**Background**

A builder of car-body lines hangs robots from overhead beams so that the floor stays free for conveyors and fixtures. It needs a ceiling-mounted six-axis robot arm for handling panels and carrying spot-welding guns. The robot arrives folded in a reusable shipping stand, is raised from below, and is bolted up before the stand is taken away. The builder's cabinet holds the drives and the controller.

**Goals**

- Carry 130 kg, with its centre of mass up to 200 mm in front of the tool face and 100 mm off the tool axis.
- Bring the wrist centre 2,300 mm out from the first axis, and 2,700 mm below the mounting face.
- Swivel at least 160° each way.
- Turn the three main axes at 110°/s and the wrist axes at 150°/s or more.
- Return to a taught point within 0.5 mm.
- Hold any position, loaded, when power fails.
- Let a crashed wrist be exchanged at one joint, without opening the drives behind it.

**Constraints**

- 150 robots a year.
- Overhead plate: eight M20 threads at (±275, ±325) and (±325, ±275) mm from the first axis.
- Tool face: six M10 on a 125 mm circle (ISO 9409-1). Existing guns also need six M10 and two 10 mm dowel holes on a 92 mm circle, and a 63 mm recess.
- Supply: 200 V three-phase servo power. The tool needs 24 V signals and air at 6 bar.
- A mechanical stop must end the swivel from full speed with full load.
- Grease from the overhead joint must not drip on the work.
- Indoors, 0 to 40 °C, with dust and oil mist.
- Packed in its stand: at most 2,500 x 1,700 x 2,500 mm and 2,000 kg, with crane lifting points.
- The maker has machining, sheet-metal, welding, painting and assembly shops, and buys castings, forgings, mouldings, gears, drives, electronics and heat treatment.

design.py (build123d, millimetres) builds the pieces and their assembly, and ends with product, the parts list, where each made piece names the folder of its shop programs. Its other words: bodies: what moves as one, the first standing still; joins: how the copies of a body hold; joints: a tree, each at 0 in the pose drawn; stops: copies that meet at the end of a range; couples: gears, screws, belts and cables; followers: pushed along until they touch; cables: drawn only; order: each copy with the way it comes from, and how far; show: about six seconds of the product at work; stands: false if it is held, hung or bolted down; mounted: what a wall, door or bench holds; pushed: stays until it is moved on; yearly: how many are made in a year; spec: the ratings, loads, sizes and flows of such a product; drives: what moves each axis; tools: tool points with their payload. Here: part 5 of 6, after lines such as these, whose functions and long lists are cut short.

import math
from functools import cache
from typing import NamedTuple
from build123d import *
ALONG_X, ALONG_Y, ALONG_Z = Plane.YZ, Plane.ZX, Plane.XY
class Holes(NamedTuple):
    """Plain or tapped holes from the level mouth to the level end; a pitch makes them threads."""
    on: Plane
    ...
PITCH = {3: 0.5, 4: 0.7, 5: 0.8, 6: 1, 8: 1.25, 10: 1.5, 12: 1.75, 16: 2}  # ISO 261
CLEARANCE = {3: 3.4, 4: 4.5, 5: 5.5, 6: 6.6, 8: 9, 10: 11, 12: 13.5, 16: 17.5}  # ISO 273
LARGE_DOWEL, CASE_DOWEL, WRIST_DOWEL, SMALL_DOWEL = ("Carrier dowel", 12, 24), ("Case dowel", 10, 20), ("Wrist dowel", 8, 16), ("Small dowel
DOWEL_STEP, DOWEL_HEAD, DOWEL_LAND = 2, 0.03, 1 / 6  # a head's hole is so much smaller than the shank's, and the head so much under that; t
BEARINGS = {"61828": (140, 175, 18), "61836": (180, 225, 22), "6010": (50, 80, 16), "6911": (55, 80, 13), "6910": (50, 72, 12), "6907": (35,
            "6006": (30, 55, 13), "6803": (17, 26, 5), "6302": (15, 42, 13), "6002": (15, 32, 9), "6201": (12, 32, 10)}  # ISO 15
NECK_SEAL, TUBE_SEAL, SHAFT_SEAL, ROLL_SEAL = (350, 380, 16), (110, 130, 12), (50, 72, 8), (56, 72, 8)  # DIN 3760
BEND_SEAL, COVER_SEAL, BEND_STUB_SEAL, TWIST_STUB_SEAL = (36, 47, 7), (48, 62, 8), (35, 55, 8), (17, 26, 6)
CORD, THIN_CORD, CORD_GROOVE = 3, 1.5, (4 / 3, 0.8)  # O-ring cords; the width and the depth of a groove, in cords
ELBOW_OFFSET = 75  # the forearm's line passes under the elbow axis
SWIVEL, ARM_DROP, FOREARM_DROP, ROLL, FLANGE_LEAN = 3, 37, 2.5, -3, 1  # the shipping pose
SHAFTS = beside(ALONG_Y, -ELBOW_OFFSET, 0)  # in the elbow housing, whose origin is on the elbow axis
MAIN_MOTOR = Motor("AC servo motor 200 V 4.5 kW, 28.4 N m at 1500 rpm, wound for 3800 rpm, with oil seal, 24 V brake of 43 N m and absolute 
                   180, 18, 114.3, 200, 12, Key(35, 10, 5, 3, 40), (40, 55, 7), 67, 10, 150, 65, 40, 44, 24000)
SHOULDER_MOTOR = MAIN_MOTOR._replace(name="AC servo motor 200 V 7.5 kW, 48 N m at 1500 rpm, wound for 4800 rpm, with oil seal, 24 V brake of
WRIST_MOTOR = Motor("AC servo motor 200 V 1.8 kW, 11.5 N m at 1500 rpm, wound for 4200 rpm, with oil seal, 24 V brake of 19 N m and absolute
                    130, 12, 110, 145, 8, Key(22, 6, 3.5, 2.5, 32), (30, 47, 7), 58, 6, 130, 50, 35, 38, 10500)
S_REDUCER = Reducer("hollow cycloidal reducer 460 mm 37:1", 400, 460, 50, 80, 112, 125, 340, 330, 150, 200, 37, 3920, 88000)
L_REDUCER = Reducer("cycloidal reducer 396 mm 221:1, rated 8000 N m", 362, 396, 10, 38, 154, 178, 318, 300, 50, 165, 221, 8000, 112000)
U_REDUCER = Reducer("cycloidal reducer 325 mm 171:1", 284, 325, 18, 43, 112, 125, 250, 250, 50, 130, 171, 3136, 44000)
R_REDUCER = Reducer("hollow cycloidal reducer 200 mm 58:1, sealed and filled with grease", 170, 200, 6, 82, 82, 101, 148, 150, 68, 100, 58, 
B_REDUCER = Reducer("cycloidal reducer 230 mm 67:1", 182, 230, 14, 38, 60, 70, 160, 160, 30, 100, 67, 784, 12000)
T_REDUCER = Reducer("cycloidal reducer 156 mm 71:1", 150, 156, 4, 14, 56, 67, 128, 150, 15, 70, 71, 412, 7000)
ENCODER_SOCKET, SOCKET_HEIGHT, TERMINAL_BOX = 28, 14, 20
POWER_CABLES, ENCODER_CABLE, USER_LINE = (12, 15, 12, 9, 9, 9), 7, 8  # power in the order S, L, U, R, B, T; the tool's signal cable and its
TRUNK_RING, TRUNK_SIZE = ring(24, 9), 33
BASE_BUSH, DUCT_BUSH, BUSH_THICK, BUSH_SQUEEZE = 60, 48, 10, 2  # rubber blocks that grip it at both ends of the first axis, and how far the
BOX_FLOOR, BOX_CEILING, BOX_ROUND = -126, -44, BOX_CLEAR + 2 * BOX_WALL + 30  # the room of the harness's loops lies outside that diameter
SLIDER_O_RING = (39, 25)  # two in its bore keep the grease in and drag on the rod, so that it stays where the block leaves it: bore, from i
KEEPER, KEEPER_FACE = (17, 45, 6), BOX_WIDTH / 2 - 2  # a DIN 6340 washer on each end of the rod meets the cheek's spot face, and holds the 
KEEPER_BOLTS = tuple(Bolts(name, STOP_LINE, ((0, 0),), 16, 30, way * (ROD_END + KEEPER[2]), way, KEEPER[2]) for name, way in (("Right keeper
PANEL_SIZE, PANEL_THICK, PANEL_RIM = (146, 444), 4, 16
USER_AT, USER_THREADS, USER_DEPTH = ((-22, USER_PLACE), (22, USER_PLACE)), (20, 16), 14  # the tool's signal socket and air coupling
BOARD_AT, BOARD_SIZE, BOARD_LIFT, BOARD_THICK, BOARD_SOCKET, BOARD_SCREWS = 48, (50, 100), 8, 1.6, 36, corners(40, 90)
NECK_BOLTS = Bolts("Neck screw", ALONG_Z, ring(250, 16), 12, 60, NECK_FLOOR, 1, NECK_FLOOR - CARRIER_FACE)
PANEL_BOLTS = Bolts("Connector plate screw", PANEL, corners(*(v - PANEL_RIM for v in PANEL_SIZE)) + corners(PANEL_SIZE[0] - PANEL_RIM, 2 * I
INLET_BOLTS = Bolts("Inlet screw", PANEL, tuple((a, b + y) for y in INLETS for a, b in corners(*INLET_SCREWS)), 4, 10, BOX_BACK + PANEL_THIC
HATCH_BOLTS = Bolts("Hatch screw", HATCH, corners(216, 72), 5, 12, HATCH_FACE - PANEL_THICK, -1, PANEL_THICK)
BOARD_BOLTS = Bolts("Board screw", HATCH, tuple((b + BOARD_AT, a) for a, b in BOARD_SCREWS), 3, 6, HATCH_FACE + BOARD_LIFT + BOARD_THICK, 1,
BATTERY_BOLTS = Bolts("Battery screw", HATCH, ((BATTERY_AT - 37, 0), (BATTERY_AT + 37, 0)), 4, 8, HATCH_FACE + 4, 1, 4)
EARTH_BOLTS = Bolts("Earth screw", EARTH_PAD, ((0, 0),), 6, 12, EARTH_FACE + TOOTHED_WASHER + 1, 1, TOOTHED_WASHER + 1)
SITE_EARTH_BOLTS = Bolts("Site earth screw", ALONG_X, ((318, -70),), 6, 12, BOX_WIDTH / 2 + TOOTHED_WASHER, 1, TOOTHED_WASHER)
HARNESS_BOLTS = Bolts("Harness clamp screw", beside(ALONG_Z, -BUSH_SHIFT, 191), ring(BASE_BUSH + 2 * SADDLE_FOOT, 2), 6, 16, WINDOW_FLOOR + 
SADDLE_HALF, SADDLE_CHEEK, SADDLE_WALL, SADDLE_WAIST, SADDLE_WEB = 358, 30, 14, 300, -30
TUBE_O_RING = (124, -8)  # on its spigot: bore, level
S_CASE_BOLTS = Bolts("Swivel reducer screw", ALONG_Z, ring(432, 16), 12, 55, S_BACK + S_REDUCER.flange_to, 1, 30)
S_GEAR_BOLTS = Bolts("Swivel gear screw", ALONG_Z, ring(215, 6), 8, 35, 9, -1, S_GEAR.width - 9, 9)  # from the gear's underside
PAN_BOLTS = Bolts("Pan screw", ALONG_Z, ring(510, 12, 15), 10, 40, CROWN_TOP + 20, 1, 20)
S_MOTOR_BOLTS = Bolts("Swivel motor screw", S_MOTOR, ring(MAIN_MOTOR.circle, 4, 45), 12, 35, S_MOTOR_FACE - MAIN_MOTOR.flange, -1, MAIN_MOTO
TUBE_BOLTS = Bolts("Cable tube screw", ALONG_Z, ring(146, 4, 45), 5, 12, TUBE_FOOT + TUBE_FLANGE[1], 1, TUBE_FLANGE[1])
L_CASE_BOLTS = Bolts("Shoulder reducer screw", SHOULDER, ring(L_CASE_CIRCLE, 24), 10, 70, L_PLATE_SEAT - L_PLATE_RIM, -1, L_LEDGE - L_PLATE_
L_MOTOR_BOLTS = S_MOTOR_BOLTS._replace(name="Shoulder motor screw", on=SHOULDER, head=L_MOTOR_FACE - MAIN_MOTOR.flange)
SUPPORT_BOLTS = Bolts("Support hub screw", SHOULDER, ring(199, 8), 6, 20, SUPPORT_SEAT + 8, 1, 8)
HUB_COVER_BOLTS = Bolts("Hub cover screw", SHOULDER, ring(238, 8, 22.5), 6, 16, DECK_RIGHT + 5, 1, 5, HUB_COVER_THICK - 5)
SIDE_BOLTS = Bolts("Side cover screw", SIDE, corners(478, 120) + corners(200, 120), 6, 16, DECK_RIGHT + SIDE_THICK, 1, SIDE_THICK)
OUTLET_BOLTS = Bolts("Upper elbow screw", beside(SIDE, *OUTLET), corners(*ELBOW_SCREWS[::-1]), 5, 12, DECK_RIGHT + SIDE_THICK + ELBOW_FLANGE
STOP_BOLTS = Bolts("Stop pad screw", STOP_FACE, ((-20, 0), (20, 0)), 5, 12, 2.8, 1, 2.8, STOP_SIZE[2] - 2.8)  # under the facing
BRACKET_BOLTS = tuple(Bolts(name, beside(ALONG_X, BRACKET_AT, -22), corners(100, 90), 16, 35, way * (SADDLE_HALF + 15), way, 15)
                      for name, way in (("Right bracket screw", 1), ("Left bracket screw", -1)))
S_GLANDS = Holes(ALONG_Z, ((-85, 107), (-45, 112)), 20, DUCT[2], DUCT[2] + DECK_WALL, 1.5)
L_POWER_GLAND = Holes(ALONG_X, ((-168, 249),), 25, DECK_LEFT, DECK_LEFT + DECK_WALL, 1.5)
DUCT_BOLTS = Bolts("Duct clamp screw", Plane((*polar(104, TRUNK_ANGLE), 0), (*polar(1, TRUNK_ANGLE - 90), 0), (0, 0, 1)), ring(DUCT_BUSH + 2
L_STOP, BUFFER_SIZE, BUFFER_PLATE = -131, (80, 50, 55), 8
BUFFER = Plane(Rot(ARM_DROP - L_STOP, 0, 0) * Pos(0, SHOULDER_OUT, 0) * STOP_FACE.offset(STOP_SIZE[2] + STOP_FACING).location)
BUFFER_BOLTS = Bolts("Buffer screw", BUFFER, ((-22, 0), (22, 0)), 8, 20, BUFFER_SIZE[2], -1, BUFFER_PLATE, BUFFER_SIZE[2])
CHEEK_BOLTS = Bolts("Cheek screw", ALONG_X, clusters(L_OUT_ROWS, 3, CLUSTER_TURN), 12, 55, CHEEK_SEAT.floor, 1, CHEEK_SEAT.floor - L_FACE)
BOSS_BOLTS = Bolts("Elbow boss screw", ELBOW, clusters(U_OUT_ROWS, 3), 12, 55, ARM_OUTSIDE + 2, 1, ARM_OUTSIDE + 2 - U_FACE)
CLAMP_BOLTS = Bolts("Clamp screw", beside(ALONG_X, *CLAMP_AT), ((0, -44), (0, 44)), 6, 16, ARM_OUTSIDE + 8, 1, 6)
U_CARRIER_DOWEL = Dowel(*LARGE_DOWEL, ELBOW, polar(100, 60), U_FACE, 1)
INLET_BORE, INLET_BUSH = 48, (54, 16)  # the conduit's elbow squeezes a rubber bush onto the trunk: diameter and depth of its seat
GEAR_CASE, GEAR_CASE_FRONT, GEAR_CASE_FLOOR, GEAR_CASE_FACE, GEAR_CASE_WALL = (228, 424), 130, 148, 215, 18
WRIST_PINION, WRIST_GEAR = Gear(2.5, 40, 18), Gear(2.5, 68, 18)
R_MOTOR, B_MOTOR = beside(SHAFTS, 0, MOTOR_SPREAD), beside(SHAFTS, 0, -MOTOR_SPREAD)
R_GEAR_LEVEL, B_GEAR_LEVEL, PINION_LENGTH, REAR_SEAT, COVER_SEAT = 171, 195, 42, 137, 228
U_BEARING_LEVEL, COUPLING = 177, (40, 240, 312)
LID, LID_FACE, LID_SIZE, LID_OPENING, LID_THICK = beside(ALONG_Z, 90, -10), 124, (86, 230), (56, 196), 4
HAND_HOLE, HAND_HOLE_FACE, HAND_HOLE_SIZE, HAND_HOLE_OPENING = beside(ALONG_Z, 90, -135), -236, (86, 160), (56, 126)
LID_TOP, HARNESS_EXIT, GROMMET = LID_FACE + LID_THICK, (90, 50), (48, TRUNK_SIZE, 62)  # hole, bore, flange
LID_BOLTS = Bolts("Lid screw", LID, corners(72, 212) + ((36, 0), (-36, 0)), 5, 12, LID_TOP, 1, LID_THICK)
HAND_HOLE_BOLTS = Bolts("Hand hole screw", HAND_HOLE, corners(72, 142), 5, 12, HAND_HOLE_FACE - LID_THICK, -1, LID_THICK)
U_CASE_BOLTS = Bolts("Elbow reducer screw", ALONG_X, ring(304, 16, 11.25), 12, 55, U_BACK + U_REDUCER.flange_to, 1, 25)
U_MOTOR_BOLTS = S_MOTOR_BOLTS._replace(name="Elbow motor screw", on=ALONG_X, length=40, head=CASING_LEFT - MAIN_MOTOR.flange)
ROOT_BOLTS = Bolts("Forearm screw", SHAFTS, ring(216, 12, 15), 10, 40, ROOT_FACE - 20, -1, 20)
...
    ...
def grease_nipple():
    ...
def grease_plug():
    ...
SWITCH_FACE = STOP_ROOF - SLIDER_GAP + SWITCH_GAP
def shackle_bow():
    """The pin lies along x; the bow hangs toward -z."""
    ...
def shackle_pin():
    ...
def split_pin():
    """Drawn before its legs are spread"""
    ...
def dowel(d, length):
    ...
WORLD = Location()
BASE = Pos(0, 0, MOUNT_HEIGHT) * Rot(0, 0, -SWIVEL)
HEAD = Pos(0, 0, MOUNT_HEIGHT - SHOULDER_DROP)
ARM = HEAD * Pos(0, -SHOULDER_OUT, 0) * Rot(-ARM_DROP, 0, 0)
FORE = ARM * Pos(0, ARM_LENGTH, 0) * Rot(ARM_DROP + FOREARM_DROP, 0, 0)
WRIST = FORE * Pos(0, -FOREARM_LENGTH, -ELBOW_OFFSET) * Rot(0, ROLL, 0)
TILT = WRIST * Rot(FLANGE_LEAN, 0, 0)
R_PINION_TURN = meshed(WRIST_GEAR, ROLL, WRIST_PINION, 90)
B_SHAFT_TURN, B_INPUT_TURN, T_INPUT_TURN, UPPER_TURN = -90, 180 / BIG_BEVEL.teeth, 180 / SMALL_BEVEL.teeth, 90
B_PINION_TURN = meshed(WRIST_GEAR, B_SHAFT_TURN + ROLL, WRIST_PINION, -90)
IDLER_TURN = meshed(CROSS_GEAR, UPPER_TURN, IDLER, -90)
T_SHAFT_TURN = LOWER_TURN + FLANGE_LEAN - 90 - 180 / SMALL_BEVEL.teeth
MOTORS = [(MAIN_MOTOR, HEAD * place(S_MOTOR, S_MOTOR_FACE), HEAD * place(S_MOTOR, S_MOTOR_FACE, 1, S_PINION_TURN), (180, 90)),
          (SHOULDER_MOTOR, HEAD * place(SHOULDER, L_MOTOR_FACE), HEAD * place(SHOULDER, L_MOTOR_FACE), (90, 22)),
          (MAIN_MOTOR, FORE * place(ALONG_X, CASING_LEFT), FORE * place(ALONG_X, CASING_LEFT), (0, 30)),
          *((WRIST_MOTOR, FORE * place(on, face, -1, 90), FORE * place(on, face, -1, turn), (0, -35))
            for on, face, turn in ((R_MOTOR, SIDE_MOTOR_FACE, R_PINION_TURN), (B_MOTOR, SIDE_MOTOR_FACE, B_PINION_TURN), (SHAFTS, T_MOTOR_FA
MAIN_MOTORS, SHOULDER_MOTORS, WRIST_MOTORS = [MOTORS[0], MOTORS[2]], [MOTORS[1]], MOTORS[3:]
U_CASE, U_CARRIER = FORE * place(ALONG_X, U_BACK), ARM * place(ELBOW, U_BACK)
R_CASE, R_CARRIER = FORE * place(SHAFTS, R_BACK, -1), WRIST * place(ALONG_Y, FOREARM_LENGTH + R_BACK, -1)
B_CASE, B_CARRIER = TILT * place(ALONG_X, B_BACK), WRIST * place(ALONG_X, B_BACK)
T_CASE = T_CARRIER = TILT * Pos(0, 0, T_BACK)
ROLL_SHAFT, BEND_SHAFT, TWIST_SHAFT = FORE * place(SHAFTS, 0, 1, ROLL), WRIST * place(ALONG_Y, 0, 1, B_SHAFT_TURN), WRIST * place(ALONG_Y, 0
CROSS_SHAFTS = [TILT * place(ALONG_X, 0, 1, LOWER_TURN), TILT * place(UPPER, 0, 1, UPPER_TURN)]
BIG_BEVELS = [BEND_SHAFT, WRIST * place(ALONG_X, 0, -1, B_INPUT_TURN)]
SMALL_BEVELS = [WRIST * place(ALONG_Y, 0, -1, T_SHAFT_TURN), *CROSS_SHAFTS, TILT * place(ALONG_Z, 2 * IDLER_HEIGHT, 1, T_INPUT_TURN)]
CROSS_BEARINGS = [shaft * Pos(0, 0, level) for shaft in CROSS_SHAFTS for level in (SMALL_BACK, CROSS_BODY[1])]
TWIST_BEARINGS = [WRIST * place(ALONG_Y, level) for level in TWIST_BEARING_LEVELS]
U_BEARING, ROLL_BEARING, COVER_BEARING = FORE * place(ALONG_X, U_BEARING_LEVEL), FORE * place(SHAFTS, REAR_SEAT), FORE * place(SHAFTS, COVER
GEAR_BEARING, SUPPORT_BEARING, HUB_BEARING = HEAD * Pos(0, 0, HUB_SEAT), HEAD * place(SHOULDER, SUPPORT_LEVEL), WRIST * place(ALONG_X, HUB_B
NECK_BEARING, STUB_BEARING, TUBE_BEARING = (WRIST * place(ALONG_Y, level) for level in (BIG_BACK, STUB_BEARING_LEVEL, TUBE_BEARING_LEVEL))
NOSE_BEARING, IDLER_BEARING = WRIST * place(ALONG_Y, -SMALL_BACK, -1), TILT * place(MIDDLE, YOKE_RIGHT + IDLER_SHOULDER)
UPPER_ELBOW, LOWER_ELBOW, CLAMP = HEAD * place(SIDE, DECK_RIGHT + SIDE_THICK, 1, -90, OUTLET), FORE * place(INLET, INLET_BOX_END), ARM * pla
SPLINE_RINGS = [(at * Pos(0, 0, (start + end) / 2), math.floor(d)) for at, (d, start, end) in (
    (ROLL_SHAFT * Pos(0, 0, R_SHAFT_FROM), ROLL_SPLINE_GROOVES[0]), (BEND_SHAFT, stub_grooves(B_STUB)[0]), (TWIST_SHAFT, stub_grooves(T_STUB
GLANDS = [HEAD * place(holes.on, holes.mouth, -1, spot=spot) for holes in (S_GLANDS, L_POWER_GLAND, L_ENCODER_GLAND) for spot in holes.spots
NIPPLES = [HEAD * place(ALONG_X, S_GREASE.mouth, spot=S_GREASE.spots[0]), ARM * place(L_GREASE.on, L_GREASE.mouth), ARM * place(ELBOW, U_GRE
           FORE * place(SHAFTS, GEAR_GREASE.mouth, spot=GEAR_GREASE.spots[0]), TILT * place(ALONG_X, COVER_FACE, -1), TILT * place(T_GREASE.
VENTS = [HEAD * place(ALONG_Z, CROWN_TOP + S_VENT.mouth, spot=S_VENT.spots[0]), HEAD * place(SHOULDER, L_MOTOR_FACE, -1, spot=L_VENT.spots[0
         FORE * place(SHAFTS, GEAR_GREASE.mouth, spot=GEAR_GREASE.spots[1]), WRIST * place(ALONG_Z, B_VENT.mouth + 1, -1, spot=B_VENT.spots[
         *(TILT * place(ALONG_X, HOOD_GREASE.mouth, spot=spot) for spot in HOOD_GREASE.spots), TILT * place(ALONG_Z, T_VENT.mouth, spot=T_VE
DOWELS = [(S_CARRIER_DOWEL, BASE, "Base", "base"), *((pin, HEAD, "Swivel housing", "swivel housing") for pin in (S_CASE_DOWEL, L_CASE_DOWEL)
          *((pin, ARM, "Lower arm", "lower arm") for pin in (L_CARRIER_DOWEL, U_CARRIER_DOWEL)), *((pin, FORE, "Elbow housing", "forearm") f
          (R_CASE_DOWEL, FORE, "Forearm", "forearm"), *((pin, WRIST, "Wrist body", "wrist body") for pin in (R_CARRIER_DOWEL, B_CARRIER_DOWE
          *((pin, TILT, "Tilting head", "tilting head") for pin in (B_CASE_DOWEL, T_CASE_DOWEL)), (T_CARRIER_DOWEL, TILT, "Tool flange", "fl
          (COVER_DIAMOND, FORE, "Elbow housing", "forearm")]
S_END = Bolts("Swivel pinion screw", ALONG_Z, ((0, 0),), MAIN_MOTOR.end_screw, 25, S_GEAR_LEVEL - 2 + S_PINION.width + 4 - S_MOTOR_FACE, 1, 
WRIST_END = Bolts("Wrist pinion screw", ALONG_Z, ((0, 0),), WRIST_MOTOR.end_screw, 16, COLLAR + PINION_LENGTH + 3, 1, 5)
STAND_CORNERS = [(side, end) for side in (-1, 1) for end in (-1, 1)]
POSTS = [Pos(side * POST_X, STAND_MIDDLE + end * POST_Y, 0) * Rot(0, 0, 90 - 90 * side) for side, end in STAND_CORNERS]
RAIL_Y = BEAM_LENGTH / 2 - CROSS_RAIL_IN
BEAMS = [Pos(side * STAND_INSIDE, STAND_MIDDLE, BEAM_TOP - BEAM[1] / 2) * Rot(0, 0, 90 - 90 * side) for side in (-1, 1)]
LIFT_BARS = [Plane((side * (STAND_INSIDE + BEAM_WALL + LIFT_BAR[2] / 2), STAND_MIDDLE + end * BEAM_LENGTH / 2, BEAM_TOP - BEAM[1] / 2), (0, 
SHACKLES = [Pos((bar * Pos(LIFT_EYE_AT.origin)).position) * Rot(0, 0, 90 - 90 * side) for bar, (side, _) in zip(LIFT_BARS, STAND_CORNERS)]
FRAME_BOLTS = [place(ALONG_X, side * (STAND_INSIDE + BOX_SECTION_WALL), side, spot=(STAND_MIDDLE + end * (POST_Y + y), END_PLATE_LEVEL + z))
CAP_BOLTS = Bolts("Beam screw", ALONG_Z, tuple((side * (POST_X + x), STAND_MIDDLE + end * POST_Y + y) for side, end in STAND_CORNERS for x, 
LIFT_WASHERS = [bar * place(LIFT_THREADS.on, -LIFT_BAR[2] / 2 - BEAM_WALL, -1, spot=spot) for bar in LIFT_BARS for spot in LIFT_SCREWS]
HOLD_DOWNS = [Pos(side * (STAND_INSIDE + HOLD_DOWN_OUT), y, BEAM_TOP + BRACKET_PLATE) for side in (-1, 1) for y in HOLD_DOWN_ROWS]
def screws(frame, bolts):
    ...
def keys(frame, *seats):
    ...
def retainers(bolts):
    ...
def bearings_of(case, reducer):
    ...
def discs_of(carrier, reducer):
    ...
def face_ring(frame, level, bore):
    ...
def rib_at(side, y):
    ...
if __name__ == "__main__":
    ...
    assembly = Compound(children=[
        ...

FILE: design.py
        GLANDS[2] * cable_gland(L_POWER_GLAND.d, POWER_CABLES[1]),  # Shoulder gland-1
        *[at * cable_gland(S_GLANDS.d, ENCODER_CABLE) for at in GLANDS[1::2]],  # Encoder gland
        *[at * grease_nipple() for at in NIPPLES],  # Grease nipple
        *[at * grease_plug() for at in VENTS],  # Grease plug
        *screws(HEAD, L_CASE_BOLTS),  # Shoulder reducer screw
        *screws(HEAD, L_MOTOR_BOLTS),  # Shoulder motor screw
        *screws(HEAD, SUPPORT_BOLTS),  # Support hub screw
        *screws(HEAD, HUB_COVER_BOLTS),  # Hub cover screw
        *screws(HEAD, SIDE_BOLTS),  # Side cover screw
        *screws(HEAD, OUTLET_BOLTS),  # Upper elbow screw
        *screws(HEAD, STOP_BOLTS),  # Stop pad screw

        ARM * make_lower_arm(),  # Lower arm-1
        CLAMP * conduit_clamp(),  # Conduit clamp-1
        ARM * BUFFER.location * buffer_block(),  # Stop buffer-1
        ARM * BUFFER.location * buffer_plate(),  # Stop buffer plate-1
        *screws(ARM, BUFFER_BOLTS),  # Buffer screw
        *screws(ARM, CHEEK_BOLTS),  # Cheek screw
        *screws(ARM, BOSS_BOLTS),  # Elbow boss screw
        *screws(ARM, CLAMP_BOLTS),  # Clamp screw
        ARM * place(TIE, TIE_FACE, -1) * make_tie_post(),  # Tie post-1
        ARM * place(TIE, TIE_FACE - TIE_STUD[1] / 2, -1) * threaded_rod(*TIE_STUD),  # Tie stud-1
        *screws(ARM, TIE_BOLTS),  # Tie screw

        FORE * make_elbow_housing(),  # Elbow housing-1
        U_CASE * reducer_case(U_REDUCER, U_CASE_DOWEL, U_CASE_BOLTS),  # Elbow reducer case-1
        *bearings_of(U_CASE, U_REDUCER),  # Elbow main bearing
        U_CARRIER * reducer_carrier(U_REDUCER, U_CARRIER_DOWEL, BOSS_BOLTS),  # Elbow reducer carrier-1
        *discs_of(U_CARRIER, U_REDUCER),  # Elbow cycloid disc
        U_CASE * elbow_input(),  # Elbow input gear-1
        face_ring(U_CARRIER, U_REDUCER.length, U_REDUCER.o_ring),  # Elbow O-ring-1
        U_BEARING * bearing("6010", "outer"),  # Shaft bearing outer-1
        U_BEARING * bearing("6010", "inner"),  # Shaft bearing inner-1
        U_BEARING * Pos(0, 0, -10) * lip_seal(SHAFT_SEAL),  # Shaft seal-1
        ROLL_BEARING * bearing("6911", "outer"),  # Roll shaft bearing outer-1
        ROLL_BEARING * bearing("6911", "inner"),  # Roll shaft bearing inner-1
        ROLL_BEARING * Pos(0, 0, -10) * lip_seal(ROLL_SEAL),  # Roll seal-1
        LOWER_ELBOW * conduit_elbow(),  # Lower conduit elbow-1
        LOWER_ELBOW * Pos(0, 0, -INLET_BUSH[1]) * plain_ring(TRUNK_SIZE, INLET_BUSH[0], INLET_BUSH[1] + BUSH_SQUEEZE),  # Inlet bush-1
        FORE * Pos(0, 0, LID_FACE) * make_harness_lid(),  # Harness lid-1
        FORE * Pos(*HARNESS_EXIT, LID_TOP) * grommet(),  # Grommet-1
        FORE * place(HAND_HOLE, HAND_HOLE_BOLTS.head) * make_hand_hole_cover(),  # Hand hole cover-1
        *screws(FORE, LID_BOLTS),  # Lid screw
        *screws(FORE, HAND_HOLE_BOLTS),  # Hand hole screw
        *retainers(RETAINER_BOLTS),  # Retainer washer
        *retainers(COVER_RETAINER_BOLTS),  # Retainer washer
        *screws(FORE, RETAINER_BOLTS),  # Retainer screw
        *screws(FORE, COVER_RETAINER_BOLTS),  # Cover retainer screw
        FORE * make_gear_cover(),  # Gear cover-1
        FORE * place(SHAFTS, GEAR_CASE_FACE - 10, spot=COVER_DOWEL.spots[0]) * dowel(8, 24),  # Cover dowel-1
        COVER_BEARING * bearing("6907", "outer"),  # Cover bearing outer-1
        COVER_BEARING * bearing("6907", "inner"),  # Cover bearing inner-1
        FORE * place(SHAFTS, GEAR_CASE_FACE + COVER_SEAL[2], -1) * lip_seal(COVER_SEAL),  # Cover seal-1
        FORE * place(R_MOTOR, R_GEAR_LEVEL + WRIST_PINION.width, -1, R_PINION_TURN) * keyed_gear(*MOTOR_PINION),  # Wrist pinion-1
        FORE * place(B_MOTOR, B_GEAR_LEVEL, 1, B_PINION_TURN) * keyed_gear(*MOTOR_PINION),  # Wrist pinion-2
        *[rotor * Pos(0, 0, WRIST_END.head - 3) * plain_ring(CLEARANCE[6], 30, 3) for _, _, rotor, _ in WRIST_MOTORS[:2]],  # Wrist pinion washer
        *[screw for _, _, rotor, _ in WRIST_MOTORS[:2] for screw in screws(rotor, WRIST_END)],  # Wrist pinion screw
        ROLL_SHAFT * make_roll_shaft(),  # Roll shaft-1
        ROLL_SHAFT * Pos(0, 0, R_SHAFT_FROM) * make_roll_spline(),  # Roll spline-1
        SPLINE_RINGS[0][0] * o_ring(SPLINE_RINGS[0][1], THIN_CORD),  # Roll spline O-ring-1
        ROLL_SHAFT * Pos(0, 0, R_GEAR_LEVEL) * keyed_gear(*ROLL_GEAR),  # Roll gear-1
        ROLL_SHAFT * Pos(0, 0, R_GEAR_LEVEL) * place(ALONG_X, ROLL_KEY_TOP + ROLL_SET_SCREW[1], spot=ROLL_SET_THREAD.spots[0]) * set_screw(*ROLL_SET_SCREW[:2]),  # Roll gear set screw-1
        *keys(ROLL_SHAFT, *R_SHAFT.keys),  # Roll key
        ROLL_SHAFT * Pos(0, 0, R_SHAFT_TO - BEND_SEAL[2]) * lip_seal(BEND_SEAL),  # Bend seal-1
        BEND_SHAFT * make_bend_shaft(),  # Bend shaft-1
        BEND_SHAFT * make_bend_sleeve(),  # Bend sleeve-1
        FORE * place(SHAFTS, B_GEAR_LEVEL + WRIST_GEAR.width, -1, B_SHAFT_TURN + ROLL) * keyed_gear(*BEND_GEAR),  # Bend gear-1
        TUBE_BEARING * bearing("6807", "outer"),  # Bend tube bearing outer-1
        TUBE_BEARING * bearing("6807", "inner"),  # Bend tube bearing inner-1
        *keys(BEND_SHAFT, B_SHAFT.keys[0]),  # Bend sleeve key
        *keys(BEND_SHAFT, B_SHAFT.keys[1]),  # Bend key
        *[key for at in BIG_BEVELS for key in keys(at, bevel_key(BIG_BEVEL))],  # Bend key
        TWIST_SHAFT * make_twist_shaft(),  # Twist shaft-1
        TWIST_SHAFT * make_twist_sleeve(),  # Twist sleeve-1
        *[at * bearing("6803", "outer") for at in TWIST_BEARINGS],  # Twist bearing outer
        *[at * bearing("6803", "inner") for at in TWIST_BEARINGS],  # Twist bearing inner
        FORE * place(SHAFTS, 0, 1, T_SHAFT_TURN + ROLL) * shaft_coupling(),  # Shaft coupling-1
        *[key for at, shaft in ((TWIST_SHAFT, T_SHAFT), *((at, CROSS_SHAFT) for at in CROSS_SHAFTS)) for key in keys(at, *shaft.keys)],  # Twist key
        *[key for at in SMALL_BEVELS[::3] for key in keys(at, bevel_key(SMALL_BEVEL))],  # Twist key
        FORE * make_forearm(),  # Forearm-1
        FORE * place(STRAP_BOLTS.on, PAD_TOP - ELBOW_OFFSET) * make_strap(),  # Forearm strap-1
        *screws(FORE, U_CASE_BOLTS),  # Elbow reducer screw
        *screws(FORE, U_MOTOR_BOLTS),  # Elbow motor screw
        *screws(FORE, INLET_ELBOW_BOLTS),  # Lower elbow screw
        *screws(FORE, GEAR_COVER_BOLTS),  # Gear cover screw
        *screws(FORE, WRIST_MOTOR_BOLTS[0]),  # Roll motor screw
        *screws(FORE, WRIST_MOTOR_BOLTS[1]),  # Bend motor screw
        *screws(FORE, WRIST_MOTOR_BOLTS[2]),  # Twist motor screw
        *screws(FORE, ROOT_BOLTS),  # Forearm screw
        *screws(FORE, STRAP_BOLTS),  # Strap screw

        R_CASE * reducer_case(R_REDUCER, R_CASE_DOWEL, R_CASE_BOLTS),  # Roll reducer case-1
        *bearings_of(R_CASE, R_REDUCER),  # Roll main bearing
        R_CARRIER * reducer_carrier(R_REDUCER, R_CARRIER_DOWEL, R_OUT_BOLTS),  # Roll reducer carrier-1
        *discs_of(R_CARRIER, R_REDUCER),  # Roll cycloid disc
        R_CASE * Rot(0, 0, -ROLL) * roll_input(),  # Roll input gear-1
        face_ring(R_CARRIER, R_REDUCER.length, R_REDUCER.o_ring),  # Roll O-ring-1
        *screws(FORE, R_CASE_BOLTS),  # Roll reducer screw

        WRIST * make_wrist_body(),  # Wrist body-1
        WRIST * place(ALONG_Y, NOSE, -1) * make_nose_cap(),  # Nose cap-1
        NOSE_BEARING * Pos(0, 0, -RETAINER_THICK) * make_nose_retainer(),  # Nose retainer-1
        WRIST * place(ALONG_Y, 0) * make_neck_cartridge(),  # Neck cartridge-1
        BEND_SHAFT * make_bend_stub(),  # Bend stub-1
        SPLINE_RINGS[1][0] * o_ring(SPLINE_RINGS[1][1], THIN_CORD),  # Bend spline O-ring-1
        NECK_BEARING * bearing("6006", "outer"),  # Neck bearing outer-1
        NECK_BEARING * bearing("6006", "inner"),  # Neck bearing inner-1
        STUB_BEARING * bearing("6907", "outer"),  # Stub bearing outer-1
        STUB_BEARING * bearing("6907", "inner"),  # Stub bearing inner-1
        WRIST * place(ALONG_Y, NECK_FLANGE[2], -1) * lip_seal(BEND_STUB_SEAL),  # Bend stub seal-1
        TWIST_SHAFT * make_twist_stub(),  # Twist stub-1
        SPLINE_RINGS[2][0] * o_ring(SPLINE_RINGS[2][1], THIN_CORD),  # Twist spline O-ring-1
        WRIST * place(ALONG_Y, BEND_STUB_END, -1) * lip_seal(TWIST_STUB_SEAL),  # Twist stub seal-1
        NOSE_BEARING * bearing("6002", "bare"),  # Nose bearing outer-1
        NOSE_BEARING * bearing("6002", "balls"),  # Nose bearing balls-1
        NOSE_BEARING * bearing("6002", "inner"),  # Nose bearing inner-1
        HUB_BEARING * bearing("6910", "outer"),  # Head bearing outer-1
        HUB_BEARING * bearing("6910", "inner"),  # Head bearing inner-1
        WRIST * place(ALONG_X, BOSS_FACE, -1) * lip_seal(SHAFT_SEAL),  # Head seal-1
        *[at * mitre_gear(BIG_BEVEL) for at in BIG_BEVELS],  # Bend bevel gear
        *[at * mitre_gear(SMALL_BEVEL) for at in SMALL_BEVELS],  # Twist bevel gear
        WRIST * place(ALONG_Y, NECK_FLANGE[1]) * make_bend_shim(),  # Bend shim-1
        *[TILT * place(on, CARTRIDGE_SEAT) * make_twist_shim() for on in (ALONG_X, UPPER)],  # Twist shim
        B_CASE * reducer_case(B_REDUCER, B_CASE_DOWEL, B_CASE_BOLTS, B_TOP_BOLTS),  # Bend reducer case-1
        *bearings_of(B_CASE, B_REDUCER),  # Bend main bearing
        B_CARRIER * reducer_carrier(B_REDUCER, B_CARRIER_DOWEL, B_OUT_BOLTS),  # Bend reducer carrier-1
        *discs_of(B_CARRIER, B_REDUCER),  # Bend cycloid disc
        B_CARRIER * Rot(0, 0, B_INPUT_TURN) * bend_input(),  # Bend input gear-1
        face_ring(B_CARRIER, B_REDUCER.length, B_REDUCER.o_ring),  # Bend O-ring-1
        *screws(WRIST, R_OUT_BOLTS),  # Wrist body screw
        *screws(WRIST, B_OUT_BOLTS),  # Bend output screw
        *screws(WRIST, NOSE_BOLTS),  # Nose cap screw
        *screws(WRIST, NECK_CARTRIDGE_BOLTS),  # Neck cartridge screw

        TILT * make_tilting_head(),  # Tilting head-1
        TILT * make_gear_hood(),  # Gear hood-1
        TILT * place(ALONG_X, B_BACK + B_REDUCER.flange_from, -1) * make_round_cover(),  # Round cover-1
        *[TILT * on.location * make_cartridge() for on in (ALONG_X, UPPER)],  # Cartridge
        *[at * make_cross_shaft() for at in CROSS_SHAFTS],  # Cross shaft
        *[at * bearing("6302", "outer") for at in CROSS_BEARINGS],  # Cross bearing outer
        *[at * bearing("6302", "inner") for at in CROSS_BEARINGS],  # Cross bearing inner
        *[at * Pos(0, 0, CROSS_GEAR_LEVEL) * keyed_gear(*TWIST_GEAR) for at in CROSS_SHAFTS],  # Twist gear
        *[at * Pos(0, 0, CROSS_GEAR_FACE) * circlip(CIRCLIP_GROOVE[0], *CIRCLIP) for at in CROSS_SHAFTS],  # Twist gear circlip
        TILT * place(MIDDLE, CROSS_GEAR_LEVEL, 1, IDLER_TURN) * idler(),  # Idler-1
        TILT * place(MIDDLE, YOKE_RIGHT) * make_idler_pin(),  # Idler pin-1
        IDLER_BEARING * bearing("6201", "outer"),  # Idler bearing outer-1
        IDLER_BEARING * bearing("6201", "inner"),  # Idler bearing inner-1
        TILT * place(MIDDLE, IDLER_BOLTS.head - 3) * plain_ring(CLEARANCE[6], 17, 3),  # Idler washer-1
        T_CASE * reducer_case(T_REDUCER, T_CASE_DOWEL, T_CASE_BOLTS),  # Twist reducer case-1
        *bearings_of(T_CASE, T_REDUCER),  # Twist main bearing
        T_CARRIER * reducer_carrier(T_REDUCER, T_CARRIER_DOWEL, FLANGE_BOLTS),  # Twist reducer carrier-1
        *discs_of(T_CARRIER, T_REDUCER),  # Twist cycloid disc
        T_CASE * Rot(0, 0, T_INPUT_TURN) * twist_input(),  # Twist input gear-1
        face_ring(T_CARRIER, T_REDUCER.length, T_REDUCER.o_ring),  # Twist O-ring-1
        TILT * make_tool_flange(),  # Tool flange-1
        *screws(TILT, B_CASE_BOLTS),  # Bend reducer screw
        *screws(TILT, B_TOP_BOLTS),  # Top bend reducer screw
        *screws(TILT, CARTRIDGE_BOLTS),  # Cartridge screw
        *screws(TILT, IDLER_BOLTS),  # Idler screw
        *screws(TILT, HOOD_BOLTS),  # Hood screw
        *screws(TILT, T_CASE_BOLTS),  # Twist reducer screw
        *screws(TILT, FLANGE_BOLTS),  # Flange screw

        *[Pos(side * (SADDLE_HALF + BRACKET_REACH / 2), BRACKET_MIDDLE, BEAM_TOP + BRACKET_PLATE * (side < 0)) * Rot(0, 90 - 90 * side, 0) * make_bracket_sole() for side in (1, -1)],  # Bracket sole
        *[HEAD * place(BRACKET_BOLTS[0].on, x) * make_bracket_wall() for x in (SADDLE_HALF, -SADDLE_HALF - BRACKET_WALL)],  # Bracket wall
        *[rib_at(side, BRACKET_RIBS[0]) * make_low_rib() for side in (1, -1)],  # Low rib
        *[rib_at(side, y) * make_high_rib() for side in (1, -1) for y in BRACKET_RIBS[1:]],  # High rib
        *screws(HEAD, BRACKET_BOLTS[0]),  # Right bracket screw
        *screws(HEAD, BRACKET_BOLTS[1]),  # Left bracket screw

        *[at * Pos(0, 0, FOOT_PLATE[2]) * make_post() for at in POSTS],  # Post
        *[at * make_foot_plate() for at in POSTS],  # Foot plate
        *[at * Pos(0, 0, POST_TOP) * make_post_cap() for at in POSTS],  # Post cap
        *[Pos(side * POST_X, STAND_MIDDLE + side * SIDE_RAIL_LENGTH / 2, SIDE_RAIL_LEVEL) * Rot(0, 0, 90 - 90 * side) * Rot(90, 0, 0) * make_side_rail() for side in (-1, 1)],  # Side rail
        *[place(ALONG_X, -CROSS_RAIL_LENGTH / 2, spot=(STAND_MIDDLE + end * RAIL_Y, CROSS_RAIL_LEVEL)) * make_cross_rail() for end in (-1, 1)],  # Cross rail
        *[place(ALONG_X, side * STAND_INSIDE, -side, spot=(STAND_MIDDLE + end * POST_Y, END_PLATE_LEVEL)) * make_end_plate() for side, end in STAND_CORNERS],  # End plate
        *[Plane((side * CROSS_RAIL_LENGTH / 2, STAND_MIDDLE + end * (RAIL_Y + 24) - side * GUSSET[2] / 2, CROSS_RAIL_LEVEL + CROSS_RAIL[1] / 2), (-side, 0, 0), (0, side, 0)).location * make_gusset()
          for side, end in STAND_CORNERS],  # Gusset
        *[at * hex_bolt(12, 40, 18, 7.5) for at in FRAME_BOLTS],  # Frame bolt
        *[at * Pos(0, 0, -BOX_SECTION_WALL - END_PLATE[2] - 10.8) * hex_nut(12, 18, 10.8) for at in FRAME_BOLTS],  # Frame nut
        *[at * make_beam() for at in BEAMS],  # Beam
        *screws(WORLD, CAP_BOLTS),  # Beam screw
        *[at * Pos(0, 0, LOCK_WASHER) * hex_bolt(16, HOLD_DOWN_LENGTH, 24, 10) for at in HOLD_DOWNS],  # Hold-down bolt
        *[at * plain_ring(17, 25.4, LOCK_WASHER) for at in HOLD_DOWNS],  # Hold-down washer
        *[at * place(ALONG_Z, -BRACKET_PLATE - BEAM_WALL, -1) * hex_nut(16, 24, WELD_NUT) for at in HOLD_DOWNS],  # Hold-down nut
        *[at * make_lifting_bar() for at in LIFT_BARS],  # Lifting bar
        *[at * plain_ring(17, 30, 3) for at in LIFT_WASHERS],  # Lifting bar washer
        *[at * Pos(0, 0, 3) * cap_screw(16, 45) for at in LIFT_WASHERS],  # Lifting bar screw
        *[at * shackle_bow() for at in SHACKLES],  # Shackle bow
        *[at * place(ALONG_X, SHACKLE_SPAN / 2) * shackle_pin() for at in SHACKLES],  # Shackle pin
        *[at * place(ALONG_X, -SHACKLE_SPAN / 2, -1) * hex_nut(SHACKLE_PIN, 36, SHACKLE_NUT) for at in SHACKLES],  # Shackle nut
        *[at * Pos(-SHACKLE_SPAN / 2 - COTTER_OUT, 0, 0) * split_pin() for at in SHACKLES],  # Shackle cotter
    ])


# The product

BLUE, YELLOW, GREY, BLACK, STEEL = "#0a6fd8 paint", "#eeb410 paint", "#b4b6ba paint", "#1c1e21 paint", "steel"
IRON, CAST_ALUMINIUM, PLATE_STEEL, SHIM_STEEL, SHAFT_STEEL = "ductile iron", "aluminium A356", "mild steel S235", "steel DC01", "alloy steel 42CrMo4"
RUBBER, NITRILE = "rubber EPDM", "rubber NBR"
AXES = ("Swivel", "Shoulder", "Elbow", "Roll", "Bend", "Twist")
REDUCERS = dict(zip(AXES, (S_REDUCER, L_REDUCER, U_REDUCER, R_REDUCER, B_REDUCER, T_REDUCER)))
INPUT_GRAMS = dict(zip(AXES, (10000, 2400, 4500, 1700, 650, 130)))
OUTPUTS = dict(zip(AXES, ((NECK_BOLTS,), (CHEEK_BOLTS,), (BOSS_BOLTS,), (R_OUT_BOLTS,), (B_OUT_BOLTS,), (FLANGE_BOLTS,))))
MADE = {"Base": (IRON, BLUE), "Swivel housing": (IRON, BLUE), "Lower arm": (IRON, BLUE), "Wrist body": (IRON, BLUE), "Tilting head": (IRON, BLUE),
        "Drip pan": (IRON, BLUE), "Elbow housing": (CAST_ALUMINIUM, BLUE), "Gear cover": (CAST_ALUMINIUM, BLUE), "Forearm": (CAST_ALUMINIUM, BLUE), "Gear hood": (CAST_ALUMINIUM, BLUE),
        "Cable tube": ("steel C45", "blackened steel"), "Motor plate": (PLATE_STEEL, BLUE), "Support hub": ("steel C45", "blackened steel"), "Connector plate": (PLATE_STEEL, BLUE),
        "Side cover": (PLATE_STEEL, BLUE), "Hub cover": ("aluminium 6061-T6", BLUE), "Stop pad": ("steel C45", BLUE), "Round cover": ("aluminium 6061-T6", BLUE), "Nose cap": ("steel C45", BLUE),
        **{name: ("steel C45", STEEL) for name in ("Cartridge", "Neck cartridge", "Idler pin")}, "Nose retainer": (PLATE_STEEL, STEEL), "Tool flange": ("steel C45", "#a8984c zinc steel"), "Battery board": ("FR4", "green plastic"),
        "Swivel gear": (SHAFT_STEEL, STEEL), **{name: (SHIM_STEEL, STEEL) for name in ("Bend shim", "Twist shim")},
        **{name: (SHAFT_STEEL, STEEL) for name in ("Roll shaft", "Bend shaft", "Twist shaft", "Cross shaft", "Bend stub", "Twist stub", "Roll spline", "Bend sleeve", "Twist sleeve")},
        **{name: (PLATE_STEEL, YELLOW) for name in ("Forearm strap", "Tie post", "Bracket sole", "Bracket wall", "Low rib", "High rib", "Beam", "Lifting bar")},
        **{name: (PLATE_STEEL, GREY) for name in ("Post", "Foot plate", "Side rail", "Cross rail", "End plate", "Gusset")}, "Post cap": (PLATE_STEEL, "#3a3b3d paint"),
        **{name: (SHAFT_STEEL, "blackened steel") for name in ("Stop rod", "Stop slider")}, "Crush tube": (PLATE_STEEL, "zinc steel"), "Stop facing": (NITRILE, "#0a62c0 plastic"),
        **{name: (PLATE_STEEL, BLUE) for name in ("Battery hatch", "Harness lid", "Hand hole cover")}, **{name: (RUBBER, "black rubber") for name in ("Base bush", "Duct bush")}}

# Each set of screws: the frame that it is drawn in, and its body. Those of the reducers are of class 12.9. All are set with thread locker, which also seals the threads that open into grease;
# the flat joints of the grease rooms have a liquid gasket. Neither is drawn
SCREWS = [*((b, BASE, "base") for b in (NECK_BOLTS, *KEEPER_BOLTS, PANEL_BOLTS, HATCH_BOLTS, INLET_BOLTS, BOARD_BOLTS, BATTERY_BOLTS, EARTH_BOLTS, SITE_EARTH_BOLTS, HARNESS_BOLTS)),
          (S_GEAR_BOLTS, HEAD, "swivel gear"), (S_END, MOTORS[0][2], "swivel rotor"),
          *((b, HEAD, "swivel housing") for b in (TUBE_BOLTS, S_CASE_BOLTS, PAN_BOLTS, S_MOTOR_BOLTS, L_CASE_BOLTS, L_MOTOR_BOLTS, SUPPORT_BOLTS, HUB_COVER_BOLTS, SIDE_BOLTS, OUTLET_BOLTS, STOP_BOLTS, DUCT_BOLTS, *BRACKET_BOLTS)),
          *((b, ARM, "lower arm") for b in (CHEEK_BOLTS, BOSS_BOLTS, CLAMP_BOLTS, BUFFER_BOLTS)), (TIE_BOLTS, ARM, "tie screw"),
          *((b, FORE, "forearm") for b in (U_CASE_BOLTS, U_MOTOR_BOLTS, INLET_ELBOW_BOLTS, RETAINER_BOLTS, COVER_RETAINER_BOLTS, GEAR_COVER_BOLTS, *WRIST_MOTOR_BOLTS, ROOT_BOLTS, STRAP_BOLTS, R_CASE_BOLTS,
                                           LID_BOLTS, HAND_HOLE_BOLTS)),
          *((b, WRIST, "wrist body") for b in (R_OUT_BOLTS, B_OUT_BOLTS, NOSE_BOLTS, NECK_CARTRIDGE_BOLTS)),
          *((b, TILT, "tilting head") for b in (B_CASE_BOLTS, B_TOP_BOLTS, CARTRIDGE_BOLTS, IDLER_BOLTS, HOOD_BOLTS, T_CASE_BOLTS)), (FLANGE_BOLTS, TILT, "flange"), (CAP_BOLTS, WORLD, "stand")]
PAINTED_OVER = (PANEL_BOLTS, PAN_BOLTS, L_CASE_BOLTS, HUB_COVER_BOLTS, SIDE_BOLTS, CHEEK_BOLTS, BOSS_BOLTS, GEAR_COVER_BOLTS, ROOT_BOLTS, R_CASE_BOLTS,
                R_OUT_BOLTS, B_OUT_BOLTS, NOSE_BOLTS, B_CASE_BOLTS, B_TOP_BOLTS, HOOD_BOLTS, T_CASE_BOLTS)
BALL_BEARINGS = {"Swivel gear bearing": ("61828", 900), "Support bearing": ("61836", 1900), "Shaft bearing": ("6010", 260), "Roll shaft bearing": ("6911", 185), "Cover bearing": ("6907", 73),
                 "Bend tube bearing": ("6807", 29), "Twist bearing": ("6803", 8), "Stub bearing": ("6907", 73), "Neck bearing": ("6006", 116), "Head bearing": ("6910", 130),
                 "Cross bearing": ("6302", 82), "Idler bearing": ("6201", 37), "Nose bearing": ("6002", 30)}
# The seals of the links are of nitrile, those of the fast shafts of fluorocarbon
SEALS = {**{name: (size, "NBR") for name, size in (("Neck seal", NECK_SEAL), ("Tube seal", TUBE_SEAL), ("Head seal", SHAFT_SEAL))},
         **{name: (size, "FKM") for name, size in (("Shaft seal", SHAFT_SEAL), ("Roll seal", ROLL_SEAL), ("Bend seal", BEND_SEAL), ("Cover seal", COVER_SEAL),
                                                   ("Bend stub seal", BEND_STUB_SEAL), ("Twist stub seal", TWIST_STUB_SEAL))}}


def each(name, *numbers):
    """Copies by number; one number n alone gives 1 to n."""
    return [f"{name}-{k}" for k in (range(1, numbers[0] + 1) if len(numbers) == 1 else numbers)]


def one(*names):
    return [name if name[-1].isdigit() else f"{name}-1" for name in names]


def point(frame, x=0, y=0, z=0):
    return [round(v, 3) for v in (frame * Pos(x, y, z)).position]

def heading(frame, x=0, y=0, z=0):
    return [round(v, 6) for v in ((frame * Pos(x, y, z)).position - frame.position).normalized()]


def thread(male, d, pitch, start, end):
    return {"male": male, "d": d, "pitch": pitch, "from": list(start), "to": list(end)}


def threads_of(*sets):
    return [thread(False, h.d, h.pitch, h.on.from_local_coords((*spot, h.mouth)), h.on.from_local_coords((*spot, h.end))) for h in sets for spot in h.spots]


def unit(name, finish=STEEL, grams=None, material="steel", **more):
    return {"bought": name, "finish": finish, "material": material, **({"grams": round(grams)} if grams else {}), **more}


def socket_thread(on, d):
    return [thread(True, d, 1.4, on.origin, on.from_local_coords((0, 0, SOCKET_HEIGHT)))]


def motor_pieces(kind, motor):
    power, encoder = socket_places(motor)
    end = thread(False, motor.end_screw, PITCH[motor.end_screw], (0, 0, motor.shaft_length), (0, 0, motor.shaft_length - 2.5 * motor.end_screw))
    return {f"{kind} motor stator": unit(motor.name, BLACK, 0.56 * motor.grams, threads=socket_thread(power, motor.socket)), f"{kind} motor rotor": unit(motor.name, STEEL, 0.25 * motor.grams, threads=[end]),
            f"{kind} motor bearing": unit(motor.name, STEEL, 0.01 * motor.grams), f"{kind} motor brake": unit(motor.name, BLACK, 0.14 * motor.grams),
            f"{kind} motor seal": unit(motor.name, "black rubber", material="rubber FKM"),
            f"{kind} motor encoder": unit(motor.name, BLACK, 0.03 * motor.grams, threads=socket_thread(encoder, ENCODER_SOCKET))}


def reducer_pieces(axis):
    reducer = REDUCERS[axis]
    seen = BLUE if axis in AXES[3:] or axis == "Shoulder" else STEEL
    flange = threads_of(Holes(ALONG_Z, S_GEAR_BOLTS.spots, 8, S_INPUT_FACE, S_INPUT_FACE + 20, PITCH[8])) if reducer is S_REDUCER else []
    return {f"{axis} reducer case": unit(reducer.name, seen, 0.36 * reducer.grams - INPUT_GRAMS[axis]), f"{axis} main bearing": unit(reducer.name, STEEL, 0.03 * reducer.grams),
            f"{axis} reducer carrier": unit(reducer.name, seen, 0.38 * reducer.grams, threads=threads_of(*output_threads(reducer, *OUTPUTS[axis]))),
            f"{axis} cycloid disc": unit(reducer.name, STEEL, 0.1 * reducer.grams), f"{axis} input gear": unit(reducer.name, STEEL, INPUT_GRAMS[axis], threads=flange),
            f"{axis} O-ring": unit(f"ORING {reducer.o_ring}x{CORD}", "black rubber", material="rubber NBR")}


def fitting(name, finish, grams, material, size, length):
    return unit(name, finish, grams, material, threads=[thread(True, size, 1.5, (0, 0, 0), (0, 0, -length))])


def plug_piece(name, socket):
    return unit(name, "#2f3630 paint", 5 * socket, "aluminium", threads=[thread(False, socket, 1.4, (0, 0, 0), (0, 0, SOCKET_HEIGHT + 1))])


PIECES = {
    **{name: {"folder": name.lower().replace(" ", "_"), "material": material, "finish": finish} for name, (material, finish) in MADE.items()},
    **{b.name: {"bought": f"ISO4762 M{b.size}x{b.length}", "finish": BLUE if b in PAINTED_OVER else "zinc steel" if b in (FLANGE_BOLTS, EARTH_BOLTS, SITE_EARTH_BOLTS, TIE_BOLTS) else "blackened steel"} for b in [s[0] for s in SCREWS] + [WRIST_END]},
    **motor_pieces("Main", MAIN_MOTOR), **motor_pieces("Shoulder", SHOULDER_MOTOR), **motor_pieces("Wrist", WRIST_MOTOR),
    **{name: piece for axis in AXES for name, piece in reducer_pieces(axis).items()},
    **{f"{name} {part}": unit("deep groove ball bearing {}-2RS {}x{}x{}".format(number, *BEARINGS[number]), STEEL, grams * {"outer": 0.5 if name == "Nose bearing" else 0.73, "inner": 0.27, "balls": 0.23}[part]) for name, (number, grams) in BALL_BEARINGS.items()
       for part in ("outer", "inner", "balls")[:2 + (name == "Nose bearing")]},
    **{name: unit("shaft lip seal DIN 3760 {}x{}x{} {}".format(*size, rubber), "black rubber", material=f"rubber {rubber}") for name, (size, rubber) in SEALS.items()},
    **{f"{kind} motor O-ring": unit(f"ORING {motor_o_ring(motor)}x{CORD}", "black rubber", material="rubber NBR") for kind, motor in (("Main", MAIN_MOTOR), ("Wrist", WRIST_MOTOR))},
    "Main power plug": plug_piece("keyed angle plug MS3108 size 28, 3 high-current poles 120 A, earth, 2 brake poles", MAIN_MOTOR.socket),
    "Wrist power plug": plug_piece("keyed angle plug MS3108 size 24, 7 poles, 46 A", WRIST_MOTOR.socket), "Encoder plug": plug_piece("keyed angle plug MS3108 size 18, 10 poles", ENCODER_SOCKET),
    **{f"{kind} key": unit(f"parallel key DIN 6885 {key.width}x{key.sunk + key.proud:g}x{key.length}")
       for kind, key in (("Roll", ROLL_KEY), ("Bend", BEND_KEY), ("Bend sleeve", SLEEVE_KEY), ("Twist", TWIST_KEY))},
    **{f"{axis} bevel gear": unit(f"hardened and ground mitre gear, module {gear.module}, {gear.teeth} teeth, keyed, bore ground to size") for axis, gear in (("Bend", BIG_BEVEL), ("Twist", SMALL_BEVEL))},
    **{name: unit(f"case-hardened spur gear with ground flanks, ISO 1328 grade 6, module {gear.module:g}, {gear.teeth} teeth, {gear.width} wide, {bore}", threads=threads_of(*holes))
       for name, gear, bore, holes in (*((name, gear, f"keyed bore {key.shaft}", holes) for name, (gear, key, _, _, *holes) in (
           ("Swivel pinion", SWIVEL_PINION), ("Wrist pinion", MOTOR_PINION), ("Roll gear", ROLL_GEAR), ("Bend gear", BEND_GEAR), ("Twist gear", TWIST_GEAR))), ("Idler", IDLER, "bored for a bearing", ()))},
    **{name: unit(f"hardened and ground diamond locating pin, small head, {d}/{d - DOWEL_STEP}x{length}") for name, d, length in (LARGE_DOWEL, CASE_DOWEL, WRIST_DOWEL, SMALL_DOWEL)},
    **{f"{axis} spline O-ring": unit(f"ORING {bore}x{THIN_CORD}", "black rubber", material=NITRILE) for axis, (_, bore) in zip(AXES[3:], SPLINE_RINGS)},
    "Tube O-ring": unit(f"ORING {TUBE_O_RING[0]}x{CORD}", "black rubber", material=NITRILE),
    "Slider O-ring": unit(f"ORING {SLIDER_O_RING[0]}x{CORD}", "black rubber", material=NITRILE),
    "Twist gear circlip": unit(f"retaining ring DIN 471 {CROSS_KEY.shaft}x{CIRCLIP[0]}", "blackened steel", material="spring steel", flexible=True),
    "Roll gear set screw": {"bought": "ISO4026 M{}x{}".format(*ROLL_SET_SCREW[:2]), "finish": "blackened steel"},
    **{name: unit("polyurethane stop buffer {}x{}x{}, 92 Shore A, on a steel plate".format(*BUFFER_SIZE), finish, material=material)
       for name, finish, material in (("Stop buffer", "black rubber", "polyurethane rubber"), ("Stop buffer plate", "zinc steel", "steel"))},
    "Tie stud": {"bought": "ROD M{}x{}".format(*TIE_STUD), "finish": "zinc steel"},
    "Swivel pinion washer": unit("shaft end washer 11x48x4"), "Wrist pinion washer": unit("shaft end washer 6.6x30x3"),
    "Keeper washer": unit("hardened heavy washer DIN 6340 {}x{}x{}".format(*KEEPER)),
    **{f"{kind} washer": unit("heavy washer DIN 7349 M6, 17x3") for kind in ("Idler", "Retainer")}, "Hold-down washer": unit(f"wedge-locking washer pair M16, 25.4x{LOCK_WASHER}", "zinc steel"),
    "Shaft coupling": unit(f"keyed clamp coupling {TWIST_KEY.shaft}/{WRIST_MOTOR.key.shaft} x {COUPLING[2] - COUPLING[1]}"), "Cover dowel": {"bought": "ISO2338 8x24"}, "Standoff": {"bought": f"STANDOFF M3x{PANEL_THICK + BOARD_LIFT}"},
    **{f"{kind} inlet": unit(f"keyed heavy-duty connector, bulkhead housing 16B with two levers, {poles} and earth", "#8a8d90 paint", 380, "aluminium")
       for kind, poles in (("Power", "6 poles 80 A 690 V, 2 poles 16 A"), ("Wrist power", "12 poles 40 A 690 V, 2 poles 10 A"), ("Encoder", "72 poles 10 A"))},
    "Earth washer": unit("serrated lock washer DIN 6798 A 6.4", "zinc steel"), "Earth lug": unit("ring terminal M6 for 16 mm2", "nickel", material="copper"),
    "Harness clamp": unit(f"saddle clamp {BASE_BUSH} mm", "zinc steel"), "Duct clamp": unit(f"saddle clamp {DUCT_BUSH} mm with two weld nuts M6", "zinc steel", threads=threads_of(DUCT_SADDLE_THREADS)),
    "Inlet bush": unit(f"slit sealing insert {INLET_BUSH[0]}/{TRUNK_SIZE} for a conduit fitting", "black rubber", material="rubber EPDM"),
    "Tool socket": fitting("keyed panel socket M20x1.5, 17 poles 24 V 2 A", "nickel", 40, "brass", USER_THREADS[0], FITTING_THREAD),
    "Air coupling": fitting(f"push-in bulkhead union M16x1.5 for {USER_LINE} mm air hose", "nickel", 30, "brass", USER_THREADS[1], FITTING_THREAD),
    "Battery pack": unit("lithium battery pack 3.6 V 8 Ah in a holder, with plug", "black plastic", 90, "ABS"),
    "Overrun switch": unit("flush inductive proximity switch M12 24 V, 3 mm, normally open", "nickel", 25, "brass", threads=[thread(True, 12, 1, (0, 0, 0), (0, 0, BOX_FLOOR - SWITCH_FACE))]),
    **{f"{end} conduit elbow": unit("flanged elbow for corrugated conduit, nominal 48", "#26282b plastic", 180, "PA6") for end in ("Upper", "Lower")},
    "Conduit clamp": unit("clamp for corrugated conduit, nominal 48", "#1c1e21 plastic", 110, "PA6"), "Grommet": unit(f"push-in cable grommet {GROMMET[0]}/{GROMMET[1]}", "black rubber", material="rubber EPDM"),
    **{f"{kind} gland": fitting(f"cable gland M{holes.d}x1.5 for {d} mm", "black plastic", 15, "PA6", holes.d, GLAND_THREAD)
       for kind, holes, d in (("Power", S_GLANDS, POWER_CABLES[0]), ("Shoulder", L_POWER_GLAND, POWER_CABLES[1]), ("Encoder", S_GLANDS, ENCODER_CABLE))},
    "Grease nipple": unit("grease nipple DIN 71412 M10x1", "zinc steel", threads=[thread(True, 10, 1, (0, 0, 0), (0, 0, -6))]),
    "Grease plug": unit("socket screw plug DIN 906 M10x1", "blackened steel", threads=[thread(True, 10, 1, (0, 0, 0), (0, 0, -8))]),
    "Hold-down bolt": {"bought": f"ISO4017 M16x{HOLD_DOWN_LENGTH}", "finish": "zinc steel"},
    "Hold-down nut": unit("hexagon weld nut DIN 929 M16", YELLOW, threads=[thread(False, 16, PITCH[16], (0, 0, 0), (0, 0, WELD_NUT))]),
    "Frame bolt": {"bought": "ISO4017 M12x40", "finish": "zinc steel"}, "Frame nut": {"bought": "ISO4032 M12", "finish": "zinc steel"},
    "Lifting bar screw": {"bought": "ISO4762 M16x45", "finish": "blackened steel"}, "Lifting bar washer": {"bought": "ISO7089 M16", "finish": "zinc steel"},
    **{f"Shackle {part}": unit("bolt-type long dee shackle 22 mm, 3.15 t", "#7db4dc paint", threads=threads) for part, threads in (
        ("bow", []), ("pin", [thread(True, SHACKLE_PIN, 3, (0, 0, -SHACKLE_SPAN + 2), (0, 0, -SHACKLE_SPAN - SHACKLE_TAIL))]), ("nut", [thread(False, SHACKLE_PIN, 3, (0, 0, 0), (0, 0, SHACKLE_NUT))]),
        ("cotter", []))},
}


def motor_fixed(kind, k):
    return [f"{kind} motor {part}-{k}" for part in ("stator", "brake", "encoder", "seal")] + each(f"{kind} motor bearing", 2 * k - 1, 2 * k)


def case_of(axis):
    return one(f"{axis} reducer case") + each(f"{axis} main bearing", 2)


def carrier_of(axis):
    return one(f"{axis} reducer carrier") + each(f"{axis} cycloid disc", 2)


BRACKETS = [[f"Bracket sole-{k}", f"Bracket wall-{k}", f"Low rib-{k}", *each("High rib", 2 * k - 1, 2 * k)] for k in (1, 2)]
BODIES = {
    "base": one("Base", "Tube seal", "Swivel O-ring") + carrier_of("Swivel"),
    "stop slider": one("Stop slider") + each("Crush tube", 2) + each("Slider O-ring", 2),
    "swivel housing": one("Swivel housing", "Drip pan", "Neck seal", "Cable tube", "Tube O-ring", "Swivel gear bearing outer", "Motor plate", "Support hub", "Support bearing inner", "Hub cover", "Side cover",
                          "Stop pad", "Stop facing", "Upper conduit elbow", "Grease nipple", "Duct clamp", "Duct bush", "Power gland", "Shoulder gland") + case_of("Swivel") + case_of("Shoulder")
    + motor_fixed("Main", 1) + motor_fixed("Shoulder", 1) + BRACKETS[0] + BRACKETS[1]
    + [copy for name in ("Main motor O-ring", "Main power plug", "Encoder plug", "Encoder gland", "Grease plug") for copy in each(name, 2)],
    "swivel gear": one("Swivel gear", "Swivel input gear", "Swivel gear bearing inner"),
    "swivel rotor": one("Main motor rotor", "Swivel pinion", "Swivel pinion washer"),
    "shoulder rotor": one("Shoulder motor rotor", "Shoulder input gear"),
    "lower arm": one("Lower arm", "Conduit clamp", "Support bearing outer", "Shoulder O-ring", "Elbow O-ring", "Stop buffer", "Stop buffer plate", "Tie post", "Tie stud")
    + carrier_of("Shoulder") + carrier_of("Elbow") + each("Grease nipple", 2, 3),
    "tie screw": [],
    "forearm": one("Elbow housing", "Lower conduit elbow", "Inlet bush", "Grommet", "Gear cover", "Cover bearing outer", "Cover seal", "Forearm", "Forearm strap", "Main motor O-ring-3", "Main power plug-3", "Grease nipple-4",
                   "Shaft bearing outer", "Shaft seal", "Roll shaft bearing outer", "Roll seal", "Harness lid", "Hand hole cover", "Tool socket-2", "Air coupling-2")
    + case_of("Elbow") + case_of("Roll") + motor_fixed("Main", 2) + [copy for k in (1, 2, 3) for copy in motor_fixed("Wrist", k) if copy != "Wrist motor bearing-3"]
    + one("Cover dowel") + each("Wrist motor O-ring", 3) + each("Wrist power plug", 3) + each("Encoder plug", 3, 4, 5, 6) + each("Retainer washer", 6) + each("Grease plug", 3, 4),
    "elbow rotor": one("Main motor rotor-2", "Elbow input gear", "Shaft bearing inner"),
    "roll shaft": one("Roll shaft", "Roll spline", "Roll spline O-ring", "Roll gear", "Roll gear set screw", "Roll input gear", "Roll shaft bearing inner", "Bend tube bearing outer", "Bend seal") + each("Roll key", 2),
    "roll rotor": one("Wrist motor rotor", "Wrist pinion", "Wrist pinion washer", "Wrist pinion screw"),
    "wrist body": one("Wrist body", "Nose cap", "Nose retainer", "Neck cartridge", "Bend stub seal", "Grease plug-5", "Neck bearing outer", "Stub bearing outer", "Nose bearing outer", "Head bearing outer", "Head seal",
                      "Bend shim", "Roll O-ring", "Bend O-ring") + carrier_of("Roll") + carrier_of("Bend"),
    "bend input": one("Bend input gear", "Bend bevel gear-2", "Bend key-3"),
    "bend shaft": one("Bend stub", "Bend spline O-ring", "Bend bevel gear", "Neck bearing inner", "Stub bearing inner", "Twist stub seal", "Bend shaft", "Bend sleeve", "Bend sleeve key", "Bend gear",
                      "Bend tube bearing inner", "Cover bearing inner") + each("Bend key", 2) + each("Twist bearing outer", 3),
    "bend motor bearing": one("Wrist motor bearing-3"),
    "bend rotor": one("Wrist motor rotor-2", "Wrist pinion-2", "Wrist pinion washer-2", "Wrist pinion screw-2"),
    "tilting head": one("Tilting head", "Gear hood", "Round cover", "Head bearing inner", "Idler pin", "Idler bearing inner", "Idler washer") + case_of("Bend") + case_of("Twist")
    + each("Cartridge", 2) + each("Twist shim", 2) + each("Cross bearing outer", 4) + each("Grease plug", 6, 7) + each("Grease nipple", 5, 6),
    "twist input": one("Twist input gear", "Twist bevel gear-4", "Twist key-8"),
    "upper cross shaft": one("Cross shaft-2", "Twist gear-2", "Twist gear circlip-2", "Twist bevel gear-3") + each("Cross bearing inner", 3, 4) + each("Twist key", 5, 6),
    "idler": one("Idler", "Idler bearing outer"),
    "lower cross shaft": one("Cross shaft", "Twist gear", "Twist gear circlip", "Twist bevel gear-2") + each("Cross bearing inner", 2) + each("Twist key", 3, 4),
    "nose balls": one("Nose bearing balls"),
    "twist shaft": one("Twist stub", "Twist spline O-ring", "Twist bevel gear", "Nose bearing inner", "Twist shaft", "Twist sleeve", "Shaft coupling", "Wrist motor rotor-3")
    + each("Twist key", 1, 2, 7) + each("Twist bearing inner", 3),
    "flange": one("Tool flange", "Twist O-ring", "Grease plug-8") + carrier_of("Twist"),
    "stand": [copy for name, count in (("Post", 4), ("Foot plate", 4), ("Post cap", 4), ("Side rail", 2), ("Cross rail", 2), ("End plate", 4), ("Gusset", 4), ("Frame bolt", 12), ("Frame nut", 12), ("Beam", 2),
                                       ("Lifting bar", 4), ("Lifting bar washer", 16), ("Lifting bar screw", 16), ("Hold-down nut", 4)) for copy in each(name, count)],
    **{f"hold-down {k}": [f"Hold-down bolt-{k}", f"Hold-down washer-{k}"] for k in (1, 2, 3, 4)},
    **{f"shackle {k}": [f"Shackle {part}-{k}" for part in ("bow", "pin", "nut", "cotter")] for k in (1, 2, 3, 4)},
}
for bolts, _, body in SCREWS:
    BODIES[body] += each(bolts.name, len(bolts.spots))
DOWEL_COPIES = [f"{pin.name}-{sum(other[0].name == pin.name for other in DOWELS[:k + 1])}" for k, (pin, *_) in enumerate(DOWELS)]
for copy, (_, _, _, body) in zip(DOWEL_COPIES, DOWELS):
    BODIES[body].append(copy)
